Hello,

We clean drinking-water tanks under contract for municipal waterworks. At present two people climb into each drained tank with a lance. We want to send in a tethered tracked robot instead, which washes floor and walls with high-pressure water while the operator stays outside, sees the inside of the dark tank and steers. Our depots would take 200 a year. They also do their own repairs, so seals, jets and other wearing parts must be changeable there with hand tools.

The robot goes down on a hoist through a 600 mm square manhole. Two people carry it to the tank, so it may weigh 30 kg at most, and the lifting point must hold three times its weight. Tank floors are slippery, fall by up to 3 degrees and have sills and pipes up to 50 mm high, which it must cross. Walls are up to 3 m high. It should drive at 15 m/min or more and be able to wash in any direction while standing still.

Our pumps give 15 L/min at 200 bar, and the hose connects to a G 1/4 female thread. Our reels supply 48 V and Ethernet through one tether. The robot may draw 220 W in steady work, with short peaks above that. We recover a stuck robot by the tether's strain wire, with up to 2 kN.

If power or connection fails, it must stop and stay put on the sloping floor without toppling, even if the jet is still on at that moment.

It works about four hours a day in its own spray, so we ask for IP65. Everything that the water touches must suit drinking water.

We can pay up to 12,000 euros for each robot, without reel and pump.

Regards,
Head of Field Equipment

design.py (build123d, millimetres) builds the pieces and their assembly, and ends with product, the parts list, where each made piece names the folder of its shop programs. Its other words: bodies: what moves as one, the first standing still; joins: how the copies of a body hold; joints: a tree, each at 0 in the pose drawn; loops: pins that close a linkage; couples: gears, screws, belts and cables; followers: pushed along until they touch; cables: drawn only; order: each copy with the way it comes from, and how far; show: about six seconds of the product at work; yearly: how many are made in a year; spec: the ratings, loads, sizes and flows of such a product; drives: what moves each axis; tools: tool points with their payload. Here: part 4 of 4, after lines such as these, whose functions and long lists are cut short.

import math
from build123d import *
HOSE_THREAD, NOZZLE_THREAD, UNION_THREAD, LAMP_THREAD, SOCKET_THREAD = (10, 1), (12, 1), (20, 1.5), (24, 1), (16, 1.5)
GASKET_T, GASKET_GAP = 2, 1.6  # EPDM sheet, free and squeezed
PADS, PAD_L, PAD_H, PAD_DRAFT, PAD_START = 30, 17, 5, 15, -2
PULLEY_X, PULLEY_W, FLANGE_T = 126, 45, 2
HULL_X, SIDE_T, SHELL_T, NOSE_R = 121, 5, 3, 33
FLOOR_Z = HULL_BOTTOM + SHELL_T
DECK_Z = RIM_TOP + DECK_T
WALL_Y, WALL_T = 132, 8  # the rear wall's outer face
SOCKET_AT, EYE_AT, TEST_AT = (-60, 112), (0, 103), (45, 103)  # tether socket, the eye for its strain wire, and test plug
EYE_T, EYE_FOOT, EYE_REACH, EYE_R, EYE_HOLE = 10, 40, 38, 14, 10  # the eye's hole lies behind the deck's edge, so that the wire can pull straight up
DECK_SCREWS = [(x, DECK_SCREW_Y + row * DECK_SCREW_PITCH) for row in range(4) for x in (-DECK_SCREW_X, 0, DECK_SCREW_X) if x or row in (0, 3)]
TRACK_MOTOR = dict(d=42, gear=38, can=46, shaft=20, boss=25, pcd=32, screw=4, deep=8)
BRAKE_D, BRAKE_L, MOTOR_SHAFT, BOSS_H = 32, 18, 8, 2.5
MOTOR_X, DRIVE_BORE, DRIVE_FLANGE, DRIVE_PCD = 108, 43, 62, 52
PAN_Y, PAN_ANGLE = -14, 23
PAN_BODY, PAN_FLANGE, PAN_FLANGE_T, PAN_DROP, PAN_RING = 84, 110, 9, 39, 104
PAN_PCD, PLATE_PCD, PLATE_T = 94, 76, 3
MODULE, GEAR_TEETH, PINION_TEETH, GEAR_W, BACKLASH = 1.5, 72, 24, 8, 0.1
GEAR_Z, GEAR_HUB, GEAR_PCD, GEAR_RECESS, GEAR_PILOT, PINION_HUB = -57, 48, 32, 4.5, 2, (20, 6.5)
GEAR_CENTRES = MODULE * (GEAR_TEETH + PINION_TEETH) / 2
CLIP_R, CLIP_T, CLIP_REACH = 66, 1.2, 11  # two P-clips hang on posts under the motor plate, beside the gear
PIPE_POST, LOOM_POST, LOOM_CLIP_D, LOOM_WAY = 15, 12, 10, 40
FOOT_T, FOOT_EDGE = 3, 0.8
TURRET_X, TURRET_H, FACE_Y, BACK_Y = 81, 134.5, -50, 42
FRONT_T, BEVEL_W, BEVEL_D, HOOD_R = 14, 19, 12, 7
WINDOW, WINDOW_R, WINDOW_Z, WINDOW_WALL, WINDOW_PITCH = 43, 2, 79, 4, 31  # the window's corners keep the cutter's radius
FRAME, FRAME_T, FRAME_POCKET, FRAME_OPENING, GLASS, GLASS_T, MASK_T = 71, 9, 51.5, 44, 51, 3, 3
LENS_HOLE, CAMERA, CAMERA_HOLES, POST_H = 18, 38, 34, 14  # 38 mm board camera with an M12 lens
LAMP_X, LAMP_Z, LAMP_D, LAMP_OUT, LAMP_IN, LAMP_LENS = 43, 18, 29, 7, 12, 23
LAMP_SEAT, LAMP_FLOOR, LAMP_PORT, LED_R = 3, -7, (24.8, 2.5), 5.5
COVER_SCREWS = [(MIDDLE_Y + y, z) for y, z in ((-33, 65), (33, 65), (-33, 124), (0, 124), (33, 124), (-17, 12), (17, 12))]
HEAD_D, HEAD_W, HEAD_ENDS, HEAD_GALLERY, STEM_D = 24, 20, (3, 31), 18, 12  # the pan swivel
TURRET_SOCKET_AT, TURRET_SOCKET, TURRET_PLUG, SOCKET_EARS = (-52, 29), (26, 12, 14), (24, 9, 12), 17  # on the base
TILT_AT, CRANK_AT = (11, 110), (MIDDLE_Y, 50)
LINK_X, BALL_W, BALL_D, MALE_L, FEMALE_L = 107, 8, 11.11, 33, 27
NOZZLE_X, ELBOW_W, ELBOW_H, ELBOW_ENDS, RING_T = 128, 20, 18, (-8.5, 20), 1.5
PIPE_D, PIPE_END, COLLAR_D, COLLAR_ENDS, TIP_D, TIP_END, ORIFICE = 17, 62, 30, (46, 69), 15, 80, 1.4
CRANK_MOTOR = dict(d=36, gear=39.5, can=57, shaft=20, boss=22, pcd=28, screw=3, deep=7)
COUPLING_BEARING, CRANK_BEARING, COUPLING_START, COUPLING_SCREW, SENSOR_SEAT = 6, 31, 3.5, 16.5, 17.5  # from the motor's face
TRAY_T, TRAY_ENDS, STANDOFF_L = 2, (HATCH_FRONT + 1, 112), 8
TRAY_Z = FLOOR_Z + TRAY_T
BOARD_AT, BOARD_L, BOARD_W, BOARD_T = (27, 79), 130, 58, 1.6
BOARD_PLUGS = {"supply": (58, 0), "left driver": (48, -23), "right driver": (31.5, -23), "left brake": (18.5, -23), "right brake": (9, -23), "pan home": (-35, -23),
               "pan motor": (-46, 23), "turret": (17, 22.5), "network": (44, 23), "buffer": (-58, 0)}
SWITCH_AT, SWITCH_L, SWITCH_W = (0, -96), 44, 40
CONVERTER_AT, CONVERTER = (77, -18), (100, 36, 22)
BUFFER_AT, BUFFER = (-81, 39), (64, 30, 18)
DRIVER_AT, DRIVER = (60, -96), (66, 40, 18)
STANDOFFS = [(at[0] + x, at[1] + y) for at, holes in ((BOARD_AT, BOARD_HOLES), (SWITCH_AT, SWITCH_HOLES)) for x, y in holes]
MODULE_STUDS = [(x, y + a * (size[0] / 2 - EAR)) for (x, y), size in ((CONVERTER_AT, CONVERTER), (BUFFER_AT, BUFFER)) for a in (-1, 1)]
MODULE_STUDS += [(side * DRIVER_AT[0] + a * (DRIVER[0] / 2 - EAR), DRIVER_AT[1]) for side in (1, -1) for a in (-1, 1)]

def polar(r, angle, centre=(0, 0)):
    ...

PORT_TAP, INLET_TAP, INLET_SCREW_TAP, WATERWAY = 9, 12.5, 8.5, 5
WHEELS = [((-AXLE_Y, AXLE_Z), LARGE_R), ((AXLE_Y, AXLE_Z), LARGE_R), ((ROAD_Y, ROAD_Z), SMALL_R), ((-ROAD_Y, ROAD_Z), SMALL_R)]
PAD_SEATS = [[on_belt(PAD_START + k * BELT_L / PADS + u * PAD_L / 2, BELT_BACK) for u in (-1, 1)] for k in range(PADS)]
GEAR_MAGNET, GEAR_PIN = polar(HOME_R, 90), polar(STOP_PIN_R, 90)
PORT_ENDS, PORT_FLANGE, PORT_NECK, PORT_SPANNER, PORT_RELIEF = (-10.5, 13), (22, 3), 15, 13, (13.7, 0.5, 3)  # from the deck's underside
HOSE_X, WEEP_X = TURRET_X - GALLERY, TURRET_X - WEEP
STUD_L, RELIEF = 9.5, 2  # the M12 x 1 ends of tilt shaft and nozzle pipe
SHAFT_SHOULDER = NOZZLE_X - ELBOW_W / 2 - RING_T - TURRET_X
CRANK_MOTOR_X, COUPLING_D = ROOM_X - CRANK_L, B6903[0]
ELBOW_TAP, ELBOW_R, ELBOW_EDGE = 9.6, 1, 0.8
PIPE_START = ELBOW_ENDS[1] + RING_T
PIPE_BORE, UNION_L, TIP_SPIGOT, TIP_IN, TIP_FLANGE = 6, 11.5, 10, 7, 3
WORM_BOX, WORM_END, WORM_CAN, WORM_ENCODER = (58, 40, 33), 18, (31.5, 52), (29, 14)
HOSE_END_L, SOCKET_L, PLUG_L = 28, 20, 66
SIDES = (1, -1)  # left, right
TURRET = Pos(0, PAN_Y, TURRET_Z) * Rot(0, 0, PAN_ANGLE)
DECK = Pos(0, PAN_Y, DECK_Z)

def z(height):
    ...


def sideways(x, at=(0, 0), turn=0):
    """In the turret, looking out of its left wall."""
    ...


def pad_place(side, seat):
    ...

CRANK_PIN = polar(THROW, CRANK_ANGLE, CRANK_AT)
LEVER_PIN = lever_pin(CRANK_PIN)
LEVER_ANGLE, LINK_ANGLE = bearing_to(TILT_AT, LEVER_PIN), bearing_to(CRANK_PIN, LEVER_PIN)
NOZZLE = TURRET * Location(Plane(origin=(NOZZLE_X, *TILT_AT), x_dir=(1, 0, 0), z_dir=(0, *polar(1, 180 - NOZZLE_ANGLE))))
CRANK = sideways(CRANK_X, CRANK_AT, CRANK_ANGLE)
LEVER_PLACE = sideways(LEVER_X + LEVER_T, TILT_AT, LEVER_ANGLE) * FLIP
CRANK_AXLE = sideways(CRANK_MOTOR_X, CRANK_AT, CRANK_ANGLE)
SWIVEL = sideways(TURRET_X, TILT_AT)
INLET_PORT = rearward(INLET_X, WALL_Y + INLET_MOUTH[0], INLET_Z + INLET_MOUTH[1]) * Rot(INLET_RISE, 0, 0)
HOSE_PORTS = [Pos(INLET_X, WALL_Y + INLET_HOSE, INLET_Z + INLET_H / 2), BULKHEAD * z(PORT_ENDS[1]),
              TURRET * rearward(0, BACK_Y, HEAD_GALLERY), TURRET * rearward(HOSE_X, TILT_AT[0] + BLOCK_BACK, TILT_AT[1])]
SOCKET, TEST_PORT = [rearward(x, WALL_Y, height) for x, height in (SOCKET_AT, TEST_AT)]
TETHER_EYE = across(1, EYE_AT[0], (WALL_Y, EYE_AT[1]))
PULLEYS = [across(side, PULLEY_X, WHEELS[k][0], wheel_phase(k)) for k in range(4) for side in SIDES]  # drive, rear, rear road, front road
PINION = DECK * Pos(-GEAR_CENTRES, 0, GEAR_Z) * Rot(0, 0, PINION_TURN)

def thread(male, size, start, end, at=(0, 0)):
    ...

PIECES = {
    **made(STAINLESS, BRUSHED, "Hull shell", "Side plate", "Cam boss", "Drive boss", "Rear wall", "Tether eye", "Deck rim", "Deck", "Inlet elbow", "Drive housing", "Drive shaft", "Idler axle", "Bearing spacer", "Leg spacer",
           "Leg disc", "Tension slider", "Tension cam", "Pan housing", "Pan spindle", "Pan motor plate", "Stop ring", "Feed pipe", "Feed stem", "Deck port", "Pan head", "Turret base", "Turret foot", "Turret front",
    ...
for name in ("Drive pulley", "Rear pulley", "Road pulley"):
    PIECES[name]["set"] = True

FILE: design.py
PIECES["Lamp body"]["threads"] = [thread(True, LAMP_THREAD, -LAMP_PORT[1], -LAMP_IN)]
PIECES["Turret front"]["threads"] = [thread(False, LAMP_THREAD, FRONT_T - LAMP_PORT[1], 0, (side * LAMP_X, LAMP_Z)) for side in SIDES]
PIECES["Tilt shaft"]["threads"] = [thread(True, NOZZLE_THREAD, SHAFT_SHOULDER + STUD_L, SHAFT_SHOULDER + RELIEF)]
PIECES["Nozzle elbow"]["threads"] = [thread(False, NOZZLE_THREAD, ELBOW_ENDS[1], ELBOW_ENDS[1] - ELBOW_TAP),
                                     {**thread(False, NOZZLE_THREAD, 0, 0), "from": [-ELBOW_W / 2, 0, 0], "to": [ELBOW_TAP - ELBOW_W / 2, 0, 0]}]
PIECES["Nozzle pipe"]["threads"] = [thread(True, NOZZLE_THREAD, PIPE_START - STUD_L, PIPE_START - RELIEF), thread(True, UNION_THREAD, PIPE_END, PIPE_END - UNION_L)]
PIECES["Deck port"]["threads"] = [thread(True, SOCKET_THREAD, PORT_ENDS[1], PORT_RELIEF[2]), thread(False, HOSE_THREAD, PORT_ENDS[1], PORT_ENDS[1] - PORT_TAP)]
PIECES["Nozzle collar"]["threads"] = [thread(False, UNION_THREAD, COLLAR_ENDS[0], PIPE_END + 0.5)]


def each(name, first, last=None):
    return [f"{name}-{k}" for k in range(first, (last or first) + 1)]


def ones(*names):
    return [f"{name}-1" for name in names]


def pair(name, k):
    """The two copies that belong to the k-th wheel or side, counted from 0."""
    return each(name, 2 * k + 1, 2 * k + 2)


def xyz(place, *point):
    return [round(v, 3) for v in (place * Pos(*point) if point else place).position]


def way(place, *vector):
    return [round(v, 6) for v in (place * Pos(*vector)).position - place.position]


def inside_turret(*point):
    return xyz(TURRET, *point)


X, Y, Z = [1, 0, 0], [0, 1, 0], [0, 0, 1]
LEFT, BACK = way(TURRET, *X), way(TURRET, *Y)
JET = way(NOZZLE, *Z)


def times(factor, vector):
    return [factor * v for v in vector]


def against(vector):
    return times(-1, vector)


# ---------------------------------------------------------------- links and axes
WHEEL_NAMES = [f"{side} {wheel}" for wheel in ("track", "rear idler", "rear road wheel", "front road wheel") for side in ("left", "right")]
WHEEL_PULLEYS = each("Drive pulley", 1, 2) + each("Rear pulley", 1, 2) + each("Road pulley", 1, 4)
WHEEL_FLANGES = [pair(name, k) for name in ("Large flange", "Small flange") for k in range(4)]

BODIES = {"hull": ones("Hull shell")}
for k, name in enumerate(WHEEL_NAMES):
    hub = pair("Idler bearing outer", k - 2) if k > 1 else pair("Drive bearing inner", k) + [f"{part}-{k + 1}" for part in ("Track motor shaft", "Drive shaft", "Pulley collar", "Pulley washer", "Pulley screw")]
    BODIES[name] = [WHEEL_PULLEYS[k], *WHEEL_FLANGES[k], *hub]
BODIES["pinion"] = ones("Pan motor shaft", "Pan pinion", "Pinion set screw")
BODIES["turret"] = [
    *ones("Pan spindle", "Spindle O-ring", "Pan gear", "Gear dowel", "Stop pin", "Magnet", "Turret base", "Base O-ring", "Turret socket", "Turret plug", "Turret foot", "Turret front", "Turret hood", "Pan head",
          "Eye boss", "Lifting eye", "Left wall", "Vent ring", "Vent screw", "Right wall", "Cover gasket", "Side cover", "Window gasket", "Window frame", "Window glass", "Camera mask", "Camera board", "Camera lens",
          "Crank housing", "Crank O-ring", "Motor adapter", "Crank gearbox", "Crank motor", "Coupling bearing outer", "Crank bearing outer", "Crank seal", "Swivel block", "Swivel seal", "Seal retainer",
          "Tail O-ring", "Thrust bearing outer", "Thrust sleeve", "Tilt bearing outer", "Tilt gland", "Tilt seal", "Stem fork", "Stem O-ring"), "Hall sensor-2", *each("Port ring", 4, 5), *each("Hose end", 3, 4),
    *[copy for name, count in (("Pan bearing inner", 2), ("Spindle screw", 6), ("Gear screw", 4), ("Socket screw", 2), ("Stem seal", 2), ("Stem guide", 2), ("Base screw", 8), ("Cover seal", len(COVER_SCREWS)),
                               ("Cover screw", len(COVER_SCREWS)), ("Window screw", 8), ("Camera screw", 4), ("Lamp body", 2), ("Lamp O-ring", 2), ("Lamp grommet", 2), ("Lamp lens", 2), ("LED", 2),
                               ("LED screw", 4), ("Wall ring", 4), ("Wall screw", 4), ("Crank motor screw", 4), ("Adapter screw", 4), ("Cartridge O-ring", 2), ("Gland screw", 2), ("Base dowel", 2))
      for copy in each(name, 1, count)]]
BODIES["stop ring"] = ones("Stop ring")
BODIES["crank"] = [*ones("Crank motor shaft", "Crank shaft", "Coupling bearing inner", "Crank bearing inner", "Crank", "Crank clamp screw", "Pin spacer", "Crank washer", "Crank pin", "Lower ball"),
                   "Magnet-2", *each("Set screw", 1, 2)]
BODIES["link"] = ones("Lower rod end", "Link nut", "Upper rod end")
BODIES["nozzle"] = [*ones("Tilt shaft", "Tilt circlip", "Thrust bearing inner", "Tilt bearing inner", "Tilt lever", "Lever clamp screw", "Lever washer", "Lever pin", "Lever nut", "Upper ball", "Nozzle elbow", "Nozzle pipe",
                          "Nozzle tip", "Jet insert", "Tip O-ring", "Nozzle collar"), "Set screw-3", *each("Nozzle ring", 1, 2)]


def hinge(name, on, moves, place, axis, **more):
    return {"name": name, "type": "hinge", "on": on, "moves": moves, "at": xyz(place), "axis": axis, **more}


JOINTS = [*[hinge(name, "hull", name, at * z(PULLEY_W / 2), X) for name, at in zip(WHEEL_NAMES, PULLEYS)],
          hinge("pan", "hull", "turret", DECK, Z, range=[-180 - PAN_ANGLE, 180 - PAN_ANGLE]),
          hinge("pinion", "hull", "pinion", PINION, Z),
          hinge("stop ring", "turret", "stop ring", DECK * z(GEAR_Z + GEAR_W), Z),
          hinge("crank", "turret", "crank", CRANK, LEFT),
          hinge("link", "crank", "link", sideways(LINK_X, CRANK_PIN), LEFT),  # both rod ends are ball joints
          hinge("tilt", "turret", "nozzle", SWIVEL, LEFT)]
COUPLES = [*[{"follows": WHEEL_NAMES[k], "drive": WHEEL_NAMES[k % 2], "between": [WHEEL_PULLEYS[k], WHEEL_PULLEYS[k % 2]], "belt": f"Track belt-{k % 2 + 1}"} for k in range(2, 8)],
           {"follows": "pinion", "drive": "pan", "ratio": -GEAR_TEETH / PINION_TEETH, "between": ["Pan pinion-1", "Pan gear-1"]}]
FOLLOWERS = [{"joint": "stop ring", "between": ["Stop ring-1", *each("Plate dowel", 1, 2)], "pushed": True}]
# It finds the pan's zero at the magnet; if the motor stalls at the stop first, it searches the other way. Its bridge holds that stall to 0.85 A, which is 15 N m.
# 112 rpm on the 56 mm pulley is 19.7 m/min; the crank's 11.5 mm on the 30 mm lever rocks the nozzle through 45 degrees.
# The pan motor's worm locks itself; the jet's line passes through the tilt axis, and the swivel seal's friction holds the nozzle's weight.
MOTORS = [*[{"joint": WHEEL_NAMES[k], "by": [f"Track gearbox-{k + 1}", f"Track motor shaft-{k + 1}"], "rated": 4.1, "peak": 7, "speed": 672, "brake": True} for k in (0, 1)],
          {"joint": "pan", "by": ["Pan gearbox-1", "Pan motor shaft-1"], "rated": 10, "peak": 15, "speed": 20},
          {"joint": "crank", "by": ["Crank gearbox-1", "Crank motor shaft-1"], "rated": 3, "peak": 5, "speed": 360}]


# ---------------------------------------------------------------- joins
def joined(how, host, copies):
    return [[copy, host, how] for copy in copies]


# Hull and turret are TIG welded all round, the studs by capacitor discharge.
# Every metal thread without a lock nut gets a drinking-water threadlocker, which also keeps stainless from galling and seals the jet insert.
JOINS = [
    *[[f"{boss}-{n}", f"Side plate-{n}", "weld"] for boss in ("Cam boss", "Drive boss") for n in (1, 2)],
    *joined("weld", "Hull shell-1", [*each("Side plate", 1, 2), *each("Weld stud", 1, 4), *ones("Rear wall", "Deck rim")]),
    *joined("weld", "Rear wall-1", [*each("Side plate", 1, 2), "Deck rim-1", "Tether eye-1"]), *joined("weld", "Deck rim-1", each("Side plate", 1, 2)),
    *joined("press", "Tray-1", each("Standoff", 1, len(STANDOFFS)) + each("Clinch stud", 1, len(MODULE_STUDS))),
    *[[WHEEL_PULLEYS[k], flange, "stake"] for k in range(8) for flange in WHEEL_FLANGES[k]],
    *[join for k in range(2, 8) for join in joined("press", WHEEL_PULLEYS[k], pair("Idler bearing outer", k - 2))],
    *[join for k in (0, 1) for join in (*joined("press", f"Drive housing-{k + 1}", pair("Drive bearing outer", k) + each("Drive seal", k + 1)), *joined("press", f"Drive shaft-{k + 1}", pair("Drive bearing inner", k)),
                                        *joined("glue", f"Track belt-{k + 1}", each("Track pad", k * PADS + 1, (k + 1) * PADS)),
                                        [f"Lamp lens-{k + 1}", f"Lamp body-{k + 1}", "glue"], [f"Lamp grommet-{k + 1}", f"Lamp body-{k + 1}", "press"])],
    *joined("press", "Pan housing-1", [*each("Pan bearing outer", 1, 2), *each("Plate dowel", 1, 2), "Pan seal-1"]), *joined("press", "Pan spindle-1", [*each("Pan bearing inner", 1, 2), "Gear dowel-1"]),
    ["Magnet-1", "Pan gear-1", "glue"], ["Magnet-2", "Crank shaft-1", "glue"], ["Stop pin-1", "Pan gear-1", "press"], *joined("press", "Turret base-1", each("Base dowel", 1, 2)),
    *joined("weld", "Feed pipe-1", ones("Feed stem", "Deck port")), ["Pipe clip-1", "Feed pipe-1", "clamp"], ["Turret plug-1", "Turret socket-1", "press"],
    *joined("weld", "Turret foot-1", ones("Turret front", "Turret hood", "Left wall", "Right wall")), *joined("weld", "Turret front-1", ones("Turret hood", "Left wall", "Right wall")),
    *joined("weld", "Turret hood-1", ones("Left wall", "Right wall", "Pan head", "Eye boss", "Swivel block")), ["Swivel block-1", "Left wall-1", "weld"],
    *joined("press", "Crank housing-1", ones("Coupling bearing outer", "Crank bearing outer", "Crank seal")), *joined("press", "Crank shaft-1", ones("Coupling bearing inner", "Crank bearing inner")),
    *joined("press", "Swivel block-1", ones("Tilt bearing outer", "Thrust bearing outer")), *joined("press", "Tilt shaft-1", ones("Tilt bearing inner", "Thrust bearing inner")), ["Tilt seal-1", "Tilt gland-1", "press"],
    ["Crank-1", "Crank shaft-1", "clamp"], ["Tilt lever-1", "Tilt shaft-1", "clamp"]]


# ---------------------------------------------------------------- order of assembly
def put(copies, side=None, travel=30, **more):
    return {"put": [copies] if isinstance(copies, str) else copies, **({"from": side, "travel": travel} if side else {}), **more}


def group(name, steps, side=None, travel=30, **more):
    return [{"group": name, "steps": steps}, put(f"@{name}", side, travel, **more)]


def rings(name, k):
    return [f"{name} bearing inner-{k}", f"{name} bearing outer-{k}"]


def drive_steps(k):
    out, n = times(SIDES[k], X), k + 1
    cartridge = [put(f"Drive housing-{n}"), put(rings("Drive", 2 * k + 2), against(out), 40), put(f"Drive shaft-{n}", against(out), 70), put(rings("Drive", 2 * k + 1), against(out), 20),
                 put(f"Drive snap ring-{n}", against(out), 15), put(f"Drive seal-{n}", out, 40), put(f"Drive O-ring-{n}", against(out), 20),
                 put([f"{part}-{n}" for part in ("Track gearbox", "Track motor", "Track motor shaft")], against(out), 30),
                 put(each("Screw ring", 4 * k + 1, 4 * k + 4), out), put(each("Track motor screw", 4 * k + 1, 4 * k + 4), out, 50)]
    return [*group(f"{WHEEL_NAMES[k]} drive", cartridge, out, 130), put(each("Drive screw", 4 * k + 1, 4 * k + 4), out, 15)]


def wheel_steps(k):
    out, n = times(SIDES[k % 2], X), k - 1
    wheel = [put(WHEEL_PULLEYS[k]), put(WHEEL_FLANGES[k][0], against(out), 10), put(WHEEL_FLANGES[k][1], out, 10)]
    axle = [put(f"Pulley collar-{k + 1}", out, 25)]
    if k > 1:
        wheel += [put(rings("Idler", 2 * n - 1), against(out), 15), put(f"Bearing spacer-{n}", out, 45), put(rings("Idler", 2 * n), out, 15)]
        shim, washer, screw = [f"{name}-{n if k < 4 else n - 2}" for name in (("Tension slider", "Rear washer", "Rear bolt") if k < 4 else ("Leg spacer", "Leg disc", "Leg screw"))]
        axle = [put(shim, out, 10), put(f"Idler axle-{n}", out, 15), put(washer, against(out), 10), put(screw, against(out), 20)]
    return [*axle, *group(WHEEL_NAMES[k] + " pulley", wheel, out, 55), put(f"Pulley washer-{k + 1}", out, 10), put(f"Pulley screw-{k + 1}", out, 20)]


def side_steps(k):
    inward = times(-SIDES[k], X)
    return group(f"side {k + 1}", [put(f"Side plate-{k + 1}"), put([f"Cam boss-{k + 1}", f"Drive boss-{k + 1}"], inward, 15)], against(inward), 20)


def belt_steps(k):
    # The endless belt has its pads on already, and is levered over the flanges with the rear axle slid forward
    pads = [put(f"Track pad-{k * PADS + n + 1}", way(pad_place(SIDES[k], seat), *Z), 10) for n, seat in enumerate(PAD_SEATS)]
    return [put(f"Track belt-{k + 1}", in_place="wound"), *pads]


def lamp_steps(k):
    lamp = [put(f"Lamp body-{k + 1}"), put(f"LED-{k + 1}", against(BACK), 20), put(pair("LED screw", k), against(BACK), 25), put(f"Lamp lens-{k + 1}", against(BACK), 10),
            put([f"Lamp O-ring-{k + 1}", f"Lamp grommet-{k + 1}"], BACK, 15)]
    return group(f"lamp {k + 1}", lamp, against(BACK), 20)


TRAY = [put("Tray-1"), put(each("Standoff", 1, len(STANDOFFS)) + each("Clinch stud", 1, len(MODULE_STUDS)), against(Z), 15), put(ones("Controller board", "Network switch"), Z, 10),
        put(each("Board screw", 1, len(STANDOFFS)), Z, 10), put([*ones("Converter", "Buffer"), *each("Track driver", 1, 2)], Z, 15), put(each("Module nut", 1, len(MODULE_STUDS)), Z, 25)]
SPINDLE_STEPS = [put("Pan spindle-1"), put("Spindle O-ring-1", against(Z), 65), put("Gear dowel-1", against(Z), 10), put("Turret base-1", against(Z), 65), put(each("Spindle screw", 2, 6), Z, 15),
                 put(each("Base dowel", 1, 2), Z, 10), put("Turret socket-1", Z, 10), put(each("Socket screw", 1, 2), Z, 20)]
PAN_MOTOR_STEPS = [put("Pan motor plate-1"), put(ones("Pan gearbox", "Pan motor", "Pan motor shaft"), Z, 20), put(each("Plate screw", 5, 8), against(Z), 15), put("Hall sensor-1", Z, 15),
                   put(ones("Pipe post", "Loom post"), against(Z), 15)]
FEED_STEPS = [put("Feed pipe-1"), put(ones("Feed stem", "Deck port"), Z, 10), put("Socket ring-2", Z, 20), put("Pipe clip-1", in_place="opened")]
# The loom hangs from the turret socket and goes in with the deck. Its plugs, and those of pan motor and home switch, are connected with the deck held 140 mm up.
DECK_STEPS = [put("Pan housing-1"), put("Housing O-ring-1", against(Z), 45), put("Deck-1", against(Z), 45), put(each("Housing screw", 1, 6), against(Z), 15), put("Pan seal-1", Z, 15),
              put(rings("Pan", 1), against(Z), 35), put(rings("Pan", 2), against(Z), 20), *group("spindle", SPINDLE_STEPS, Z, 60),
              put(each("Plate dowel", 1, 2), against(Z), 15), *group("pan motor", PAN_MOTOR_STEPS, against(Z), 45), put(each("Plate screw", 1, 4), against(Z), 15),
              *group("gear", [put("Pan gear-1"), put(ones("Magnet", "Stop pin"), Z, 10), put("Stop ring-1", Z, 15)], against(Z), 25), put(each("Gear screw", 1, 4), against(Z), 25),
              put("Pan pinion-1", against(Z), 20), put("Pinion set screw-1", way(PINION, *X), 15),
              *group("feed", FEED_STEPS, against(Z), 115), put("Stem fork-1", LEFT, 45), put("Spindle screw-1", Z, 15), put("Port nut-1", Z, 15),
              put("Cable clip-1", against(Z), 15), put(each("Clip screw", 1, 2), against(Z), 15)]
CAMERA_STEPS = [put("Camera mask-1"), put(ones("Camera board", "Camera lens"), BACK, 25), put(each("Camera screw", 1, 4), BACK, 10)]
WINDOW_STEPS = [put("Window frame-1"), *group("camera", CAMERA_STEPS, against(BACK), 35), put("Window glass-1", against(BACK), 10), put("Window gasket-1", against(BACK), 10)]
SHAFT_STEPS = [put("Tilt shaft-1"), put(rings("Thrust", 1), against(LEFT), 30), put("Tilt circlip-1", against(LEFT), 20), put("Thrust sleeve-1", LEFT, 75), put(rings("Tilt", 1), LEFT, 65)]
RETAINER_STEPS = [put("Seal retainer-1"), put(["Tail O-ring-1", "Cartridge O-ring-1"], LEFT, 10)]
GLAND_STEPS = [put("Tilt gland-1"), put("Tilt seal-1", LEFT, 10), put("Cartridge O-ring-2", against(LEFT), 10)]
SWIVEL_STEPS = [put("Swivel seal-1", LEFT, 55), *group("retainer", RETAINER_STEPS, LEFT, 50), *group("tilt shaft", SHAFT_STEPS, LEFT, 55), *group("gland", GLAND_STEPS, LEFT, 60), put(each("Gland screw", 1, 2), LEFT, 15)]
COUPLING_STEPS = [put(ones("Crank gearbox", "Crank motor", "Crank motor shaft")), put("Motor adapter-1", LEFT, 25), put(each("Crank motor screw", 1, 4), LEFT, 25)]
# The crank shaft takes its place from its bearing, and its set screw is tightened once the adapter is seated, so that nothing pushes along the motor's shaft.
# No press force passes through balls: the shaft goes into the 6000 against a tube that backs its inner ring through the empty seal bore; the 6903 follows under a sleeve
# that bears on both its rings, while a stepped anvil carries the shaft's end and the housing.
CRANK_STEPS = [put("Crank housing-1"), put(rings("Crank", 1), against(LEFT), 40), *group("crank shaft", [put("Crank shaft-1"), put("Magnet-2", way(CRANK_AXLE, 0, -1, 0), 10)], against(LEFT), 65),
               put(rings("Coupling", 1), against(LEFT), 15), *group("crank motor", COUPLING_STEPS, against(LEFT), 25),
               put(each("Adapter screw", 1, 4), against(LEFT), 15), put("Set screw-1", way(CRANK_AXLE, *Y), 25), put("Crank seal-1", LEFT, 25), put("Crank O-ring-1", LEFT, 20), put("Hall sensor-2", against(Z), 20)]
# A jig on the foot's screw holes centres the rough-drilled pan head for welding.
HOOD_STEPS = [put("Turret hood-1"), put(ones("Pan head", "Eye boss", "Swivel block"), against(BACK), 10)]
# Each rotary seal is folded to a kidney shape, opened in its groove and sized with a mandrel.
HEAD_STEPS = [put("Stem guide-2", against(Z), 30), put(each("Stem seal", 1, 2), in_place="opened"), put(ones("Stem guide", "Stem O-ring"), against(Z), 15)]
TURRET_STEPS = [put("Turret foot-1"), put("Turret front-1", Z, 20), *group("hood", HOOD_STEPS, BACK, 60), put("Left wall-1", LEFT, 20), put("Right wall-1", against(LEFT), 20),
                *HEAD_STEPS, *SWIVEL_STEPS,
                *group("window", WINDOW_STEPS, path=[times(12, BACK), times(-34, LEFT), times(-135, Z)]), put(each("Window screw", 1, 8), against(BACK), 15),
                *group("crank drive", CRANK_STEPS, path=[times(-19, LEFT), way(TURRET, 0, 1.5, 8), times(-175, LEFT)]), put([*each("Wall ring", 1, 4), "Vent ring-1"], LEFT, 10),
                put([*each("Wall screw", 1, 4), "Vent screw-1"], LEFT, 15), *lamp_steps(0), *lamp_steps(1)]
LINK_STEPS = [put(ones("Upper rod end", "Upper ball")), put("Link nut-1", way(sideways(0, (0, 0), LINK_ANGLE), -1, 0, 0), 20), put(ones("Lower rod end", "Lower ball"), way(sideways(0, (0, 0), LINK_ANGLE), -1, 0, 0), 15)]
ORDER = [
    put("Hull shell-1"), put(each("Weld stud", 1, 4), Z, 15), put("Rear wall-1", Z, 70), put("Tether eye-1", Y, 25), put("Deck rim-1", Z, 20), *side_steps(0), *side_steps(1),
    put(ones("Socket ring", "Port ring"), Y, 10), put(ones("Tether socket", "Test plug"), Y, 25),
    *drive_steps(0), *drive_steps(1), *[put(f"{name}-{k + 1}", times(SIDES[k], X), 15) for k in (0, 1) for name in ("Tension cam", "Cam screw")],
    *[step for k in range(8) for step in wheel_steps(k)], *belt_steps(0), *belt_steps(1),
    *group("inlet", [put("Inlet elbow-1"), put("Inlet ring-1", way(INLET_PORT, *Z), 10), put("Inlet plug-1", way(INLET_PORT, *Z), 15)], Y, 45),
    *[put(each(name, 1, 4), path=[[0, -25, 0], [-20, 0, 0], [0, 0, 60]]) for name in ("Inlet seal", "Inlet screw")], *group("tray", TRAY, Z, 70), put(each("Tray nut", 1, 4), Z, 15),
    put("Deck O-ring-1", Z, 10), *group("deck", DECK_STEPS, Z, 70),
    put(each("Deck seal", 1, len(DECK_SCREWS)), Z, 10), put(each("Deck screw", 1, len(DECK_SCREWS)), Z, 15),
    # the turret's plug goes in with the turret held 60 mm up on its leads; it then slides down two M4 guide rods onto stem and dowels, in sight through the open right wall
    put("Base O-ring-1", Z, 35), put("Turret plug-1", Z, 15), *group("turret", TURRET_STEPS, Z, 40), put(each("Base screw", 1, 8), Z, 15),
    put("Cover gasket-1", against(LEFT), 10), put("Side cover-1", against(LEFT), 15),
    put(each("Cover seal", 1, len(COVER_SCREWS)), against(LEFT), 10), put(each("Cover screw", 1, len(COVER_SCREWS)), against(LEFT), 15),
    # elbow and pipe are tightened to 25 N m against the flats while the lever is still loose; the nozzle is then aimed, and the lever clamped; the insert is locked with its fan level
    put("Tilt lever-1", LEFT, 40), put("Nozzle ring-1", LEFT, 15), put("Nozzle elbow-1", LEFT, 15), put("Nozzle ring-2", JET, 10), put("Nozzle pipe-1", JET, 15),
    put(["Set screw-3", "Lever clamp screw-1"], way(LEVER_PLACE, *Y), 15), put("Crank-1", LEFT, 15), put(["Set screw-2", "Crank clamp screw-1"], way(CRANK, *Y), 20),
    put("Pin spacer-1", LEFT, 10), put("Lever washer-1", Z, 20), *group("link", LINK_STEPS, LEFT, 5), put("Crank washer-1", LEFT, 10), put(ones("Crank pin", "Lever pin"), LEFT, 30), put("Lever nut-1", LEFT, 30),
    *group("tip", [put("Nozzle tip-1"), put("Jet insert-1", JET, 15), put("Tip O-ring-1", against(JET), 10)], JET, 15), put("Nozzle collar-1", JET, 40),
    put(each("Port ring", 2, 3), Z, 10), put(each("Port ring", 4, 5), BACK, 10), put(each("Hose end", 1, 2), Z, 15), put(each("Hose end", 3, 4), BACK, 15), put("Lifting eye-1", BACK, 25), put("Tether plug-1", Y, 20)]


# ---------------------------------------------------------------- cables and hoses
BEND = 3.2  # the radius of every lead's bends, in diameters


def spots(hull, turret):
    return [("hull", Vector(p)) for p in hull] + [("turret", Vector(inside_turret(*p))) for p in turret]


def drawn(d, finish, through):
    return {"d": d, "finish": finish, "through": [[body, [round(v, 2) for v in point], [round(v, 4) for v in Vector(heading).normalized()]] for body, point, heading in through]}


def cable(d, finish, start, end, hull=(), turret=()):
    """It curves freely through its points; it leaves along start and arrives along end."""
    points = spots(hull, turret)
    chords = [(c.X - a.X, c.Y - a.Y, (c.Z - a.Z) * ((b.Z - a.Z) * (c.Z - b.Z) > 0)) for (_, a), (_, b), (_, c) in zip(points, points[1:], points[2:])]  # level at crests and on floors
    return drawn(d, finish, [(*point, heading) for point, heading in zip(points, [start, *chords, end])])


def lead(d, finish, hull=(), turret=()):
    """It runs straight from corner to corner, first in the hull and then in the turret, and is bent round each."""
    points, r = spots(hull, turret), BEND * d
    through = [(*points[0], points[1][1] - points[0][1])]
    for (_, a), (body, b), (_, c) in zip(points, points[1:], points[2:]):
        into, out = (b - a).normalized(), (c - b).normalized()
        half = math.radians(into.get_angle(out)) / 2
        middle = [(body, b + (out - into).normalized() * r * (1 / math.cos(half) - 1), into + out)] * (half > 0.4)
        through += [(body, b - into * r * math.tan(half), into), *middle, (body, b + out * r * math.tan(half), out)]
    return drawn(d, finish, [*through, (*points[-1], points[-1][1] - points[-2][1])])


def rising(x, y, start, height):
    return [(x, y, start), (x, y, height)]


def plug(name, height):
    return rising(BOARD_AT[0] + BOARD_PLUGS[name][0], BOARD_AT[1] + BOARD_PLUGS[name][1], FLOOR_Z + STANDOFF_L + BOARD_T, height)


def converter_terminal(y, height):
    return rising(CONVERTER_AT[0] + CONVERTER[1] / 2 - 4, CONVERTER_AT[1] + y, TRAY_Z + CONVERTER[2] - 4, height)


def buffer_terminal(y, height):
    return rising(BUFFER_AT[0] - BUFFER[1] / 2 + 4, BUFFER_AT[1] + y, TRAY_Z + BUFFER[2] - 4, height)


def driver_terminal(side, x, height):
    return rising(side * (DRIVER_AT[0] + x), DRIVER_AT[1] + DRIVER[1] / 2 - 4, TRAY_Z + DRIVER[2] - 4, height)


def switch_port(x, height):
    return rising(SWITCH_AT[0] + x, SWITCH_AT[1] + 15, FLOOR_Z + STANDOFF_L + BOARD_T + 7, height)

def turret_pin(x, y, height):
    return rising(TURRET_SOCKET_AT[0] + x, TURRET_SOCKET_AT[1] + y, TURRET_SOCKET[2] + TURRET_PLUG[2] - FOOT_T, height)


def tether_pin(up):
    return [(SOCKET_AT[0], y, SOCKET_AT[1] + up) for y in (WALL_Y + RING_T - 14, 99)]


def brake(side):
    return [(side * 15, *polar(reach, 25, WHEELS[0][0])) for reach in (46, BRAKE_D / 2)]


def lamp_pin(side):
    return [(side * LAMP_X, y, LAMP_Z + LED_R) for y in (-22, FACE_Y - LAMP_FLOOR - BOARD_T)]


def under_gear(reach, aside, height):
    """Along the loom's way from the pan axis."""
    return *polar(aside, LOOM_WAY + 90, polar(reach, LOOM_WAY, (0, PAN_Y))), height


def spindle_lead(d, finish, start, riser, seat, lane, mouth, bight, pin):
    """Down to its seat in the P-clip, under the gear, up the spindle beside the feed pipe, out of its mouth and round a bight to the turret socket."""
    foot = polar(LANE_R, lane, (0, PAN_Y))
    hull = [*start, under_gear(riser, seat, LOOP_Z), under_gear(riser, seat, CLIP_Z), under_gear(CLIP_R - 8, seat, CLIP_Z), under_gear(CLIP_R - 20, seat, LOOM_Z), (*foot, LOOM_Z), (*foot, LOOM_Z + 30)]
    return lead(d, finish, hull, [(*polar(LANE_R, mouth), -7), (*polar(27, mouth), 14), *bight, (TURRET_SOCKET_AT[0] + pin, TURRET_SOCKET_AT[1] - TURRET_SOCKET[1] / 2, 3)])


# Rails: the reel's isolated, fused 48 V, 8 A supply feeds the tether; the stop button at the reel cuts that supply and the pump. The pump runs only while the robot answers.
# The converter makes 24 V, 12.5 A for the two track drivers (3.3 A each when running, limited to 5.6 A, which is 7 N m) and the controller (fuse 5 A).
# The buffer (its own lead) lies on that rail behind the controller's fuse, and holds 48 J between 24 and 16 V. When the rail sags, by stop button, tether fault or converter trip,
# the controller cuts pan, crank and lamps, reports the fault, ramps the tracks down on the buffer (25 J) and only then lets the brakes close: a stop of category 1, IEC 60204-1.
# The controller makes 12 V, 1 A for the network switch (its own lead) and the camera (two cores of the loom), and 5 V, 0.5 A for its processor, the pan encoder and both Hall switches.
# Track motors and their Hall sensors: one track driver each, set by the controller. Brakes: a switched 24 V output of the controller each.
# Pan motor with encoder, and crank motor (loom): one 3.6 A bridge each on the controller, limited to 0.85 and 1.64 A, their peak torques. Lamps (loom): in series with a ballast on its switched 8.5 V, 0.5 A rail.
# Pan home switch (its own lead) and crank home switch (loom): inputs of the controller. The camera's video: a port of the network switch, by the second lead through the spindle.
LEAD, POWER, DATA = "black rubber", "red plastic", "blue plastic"
LOOM_Z, LOOP_Z, LANE_R, CLIP_Z = FLOOR_Z + 4.5, 134, 7.5, DECK_Z - PAN_DROP - PLATE_T - LOOM_POST - CLIP_T - LOOM_CLIP_D / 2
MOTOR_END, MOTOR_LEAD = MOTOR_X - TRACK_MOTOR["gear"] - TRACK_MOTOR["can"], polar(BRAKE_D / 2 + 2.5, -30, WHEELS[0][0])  # beside the brake, so that it passes the drive boss's bore
PAN_MOTOR_Z = DECK_Z - PAN_DROP + WORM_BOX[2] / 2
CAMERA_PLUG = FACE_Y + WINDOW_WALL + GASKET_GAP + GLASS_T + MASK_T + POST_H + BOARD_T + 4, WINDOW_Z + 13
CRANK_TAG = CRANK_MOTOR_X - CRANK_MOTOR["gear"] - CRANK_MOTOR["can"] - 3, CRANK_AT[0], CRANK_AT[1] + 12
CRANK_SENSOR = rising(CRANK_MOTOR_X + COUPLING_SCREW, CRANK_AT[0], 12, CRANK_AT[1] - SENSOR_SEAT - 7)
HOSE_MOUTHS = [xyz(at, 0, 0, 1 + HOSE_END_L) for at in HOSE_PORTS[:2]]
CABLES = [
    # the tether, and the wire that takes its pull to the tether eye
    cable(8, "#f26a1b rubber", Y, Y, [xyz(SOCKET, 0, 0, RING_T + SOCKET_L + PLUG_L - 12), (-48, 290, 97), (-5, 404, 50), (42, 483, 33), (88, 511, 12), (135, 470, 4), (131, 400, 4), (95, 322, 4), (0, 302, 4),
                                      (-120, 335, 4), (-190, 315, 4), (-150, 262, 4), (-53, 260, 4), (36, 252, 4), (112, 274, 4), (152, 348, 4), (180, 460, 4)]),
    cable(3, "stainless steel", Y, Y, [xyz(TETHER_EYE, EYE_REACH + EYE_R, 0, 0), (-20, 235, 100), (-43, 290, 97)]),
    # the braided hoses: one arches from the inlet to the deck port, outside the turret's swing and 10 mm or more under nozzle and jet at their lowest; the other turns with the turret
    cable(7.5, "stainless steel", Z, against(Z), [HOSE_MOUTHS[0], (93, 163, 170), (84, 134, 197), (54, 120, 217), (6, 121, 222), (-43, 117, 222), (-72, 109, 210), HOSE_MOUTHS[1]]),
    cable(7.5, "stainless steel", BACK, against(BACK), turret=[(0, BACK_Y + 1 + HOSE_END_L, HEAD_GALLERY), (HOSE_X / 2, 117, (HEAD_GALLERY + TILT_AT[1]) / 2), (HOSE_X, BACK_Y - SHELL_T + 1 + HOSE_END_L, TILT_AT[1])]),
    # The leads that stay in the hull run along its left side, so that deck and pan drive lift straight out. 48 V and Ethernet from the socket:
    lead(5, POWER, [*tether_pin(3), (93, 84, 117), *converter_terminal(18, 117)[::-1]]),
    lead(4.5, DATA, [*tether_pin(-3), (107, 84, 109), (107, -92, 114), *switch_port(10, 114)[::-1]]),
    # 24 V from the converter
    lead(4, POWER, [*converter_terminal(30, 110), *plug("supply", 110)[::-1]]),
    lead(4.5, POWER, [*converter_terminal(-28, 111), *driver_terminal(1, 16, 111)[::-1]]),
    lead(4.5, POWER, [*converter_terminal(-18, 116), (72, -73, 115), (-12, -73, 115), *driver_terminal(-1, -16, 112)[::-1]]),
    # the buffer's lead goes round behind the feed pipe
    lead(4, POWER, [*buffer_terminal(13, 107), (-104, 118, 100), (BOARD_AT[0] + BOARD_PLUGS["buffer"][0], 118, 100), *plug("buffer", 100)[::-1]]),
    # track motors, their drivers' commands and their brakes; the network switch
    *[lead(4.5, LEAD, [*driver_terminal(side, 6, 107), (side * 4, -106, 103), (side * 4, *MOTOR_LEAD), (side * MOTOR_END, *MOTOR_LEAD)]) for side in SIDES],
    lead(3.5, LEAD, [*plug("left driver", 106), (82, 36, 106), *driver_terminal(1, -5, 106)[::-1]]),
    lead(3.5, LEAD, [*plug("right driver", 121), (84, 56, 121), (80, -73, 121), (-24, -73, 121), *driver_terminal(-1, -5, 121)[::-1]]),
    lead(3, LEAD, [*plug("left brake", 125), (89, 56, 125), (89, -108, 125), *brake(1)]),
    lead(3, LEAD, [*plug("right brake", 129), (93, 56, 129), (93, -100, 129), *brake(-1)]),
    lead(3.5, LEAD, [*plug("network", 122), (100, 102, 122), (100, -91, 121), (10, -91, 121), *switch_port(-10, 121)[::-1]]),
    # The four leads of the deck lie on top of these, in loops that let it rise 140 mm: pan motor, pan home switch, the turret's loom of twelve cores, and the camera's Ethernet
    lead(4, LEAD, [*plug("pan motor", PAN_MOTOR_Z), (32, 93, PAN_MOTOR_Z), (32, 64, PAN_MOTOR_Z), (WORM_ENCODER[0] / 2 - GEAR_CENTRES, 85, PAN_MOTOR_Z)]),
    lead(2.5, LEAD, [*plug("pan home", 127), (16, 56, 127), (16, 76, 127), (-45, 74, 127), (-45, 46, 127), xyz(DECK, *GEAR_MAGNET, 127 - DECK_Z), xyz(DECK, *GEAR_MAGNET, 7 - PAN_DROP)]),
    # their bights in the turret take the twist of half a turn each way
    spindle_lead(6, LEAD, [*plug("turret", LOOP_Z), (-6, 101, LOOP_Z), (-6, 60, LOOP_Z)], 93, -2, -50, 235, [(-52, -25, 10)], 2),
    spindle_lead(4, DATA, [*switch_port(0, LOOP_Z), (60, -88, LOOP_Z)], 84, 3, 31, 285, [(-22, -33, 15), (-62, -32, 8)], -6),
    # From the turret's plug, in loops that let the turret rise 60 mm: crank motor, lamps, crank home switch, and the camera's Ethernet and 12 V
    lead(3.5, LEAD, turret=[*turret_pin(-9, 0, 96), (*CRANK_TAG[:2], 96), CRANK_TAG]),
    lead(2.5, LEAD, turret=[*turret_pin(-5, -2, 106), (-LAMP_X, -22, 106), *lamp_pin(-1)]),
    lead(2.5, LEAD, turret=[*turret_pin(-1, -2, 108), (-30, -22, 108), (-30, -22, LAMP_Z + LED_R), *lamp_pin(1)]),
    lead(2.5, LEAD, turret=[*turret_pin(9, 2, 80), (-22, 32, 80), (-22, 32, 38), (22, 32, 38), (22, 32, 12), *CRANK_SENSOR]),
    lead(4, DATA, turret=[*turret_pin(-3, 2, 124), (-26, 12, 124), (-26, 12, CAMERA_PLUG[1]), (4, 4, CAMERA_PLUG[1]), (4, *CAMERA_PLUG)]),
    lead(2.5, POWER, turret=[*turret_pin(4, -2, 116), (-30, 2, 116), (-30, 2, CAMERA_PLUG[1]), (-4, -4, CAMERA_PLUG[1]), (-4, *CAMERA_PLUG)]),
]
HOSE_BORES = [xyz(at, 0, 0, HOSE_END_L - 1) for at in HOSE_PORTS]

product = {
    "name": "Tracked water tank cleaning robot", "yearly": 200, "pieces": PIECES, "bodies": BODIES, "joins": JOINS, "joints": JOINTS, "couples": COUPLES, "followers": FOLLOWERS, "drives": MOTORS,
    "loops": [{"between": ["link", "nozzle"], "at": xyz(sideways(LINK_X, LEVER_PIN)), "axis": LEFT}],
    "tools": [{"on": "Nozzle tip-1", "at": xyz(NOZZLE, 0, 0, TIP_END), "payload_kg": 5}],
    "cables": CABLES, "order": ORDER,
    "show": [{"light": True, "seconds": 0.3}, {"move": {"left track": 720, "right track": 720}, "seconds": 1.4}, {"move": {"left track": 1080, "right track": 360}, "seconds": 0.8},
             {"move": {"pan": -120, "crank": 720}, "seconds": 2, "steady": True}, {"move": {"pan": 80, "crank": 1800}, "seconds": 3, "steady": True}],
    "spec": {"grams": 25000, "ip": 65, "volts": 48, "watts": 220, "mates": [["Inlet elbow-1", "G1/4"]],
             "flows": [{"of": "water", "bar": 200, "in": start, "out": end, "bore": bore}
                       for start, end, bore in ((xyz(INLET_PORT, 0, 0, 25), HOSE_BORES[0], 3.5), (HOSE_BORES[1], HOSE_BORES[2], 3), (HOSE_BORES[3], xyz(NOZZLE, 0, 0, TIP_END - 2), 1.2))],
             "loads": [{"on": "Nozzle tip-1", "newtons": 50, "way": against(JET)}, {"on": "Tether eye-1", "newtons": 2000, "way": Y}, {"on": "Tether eye-1", "newtons": 2000, "way": Z}, {"on": "Lifting eye-1", "newtons": 800, "way": Z},
                       {"on": "Inlet plug-1", "newtons": 260, "way": Z}]},
}
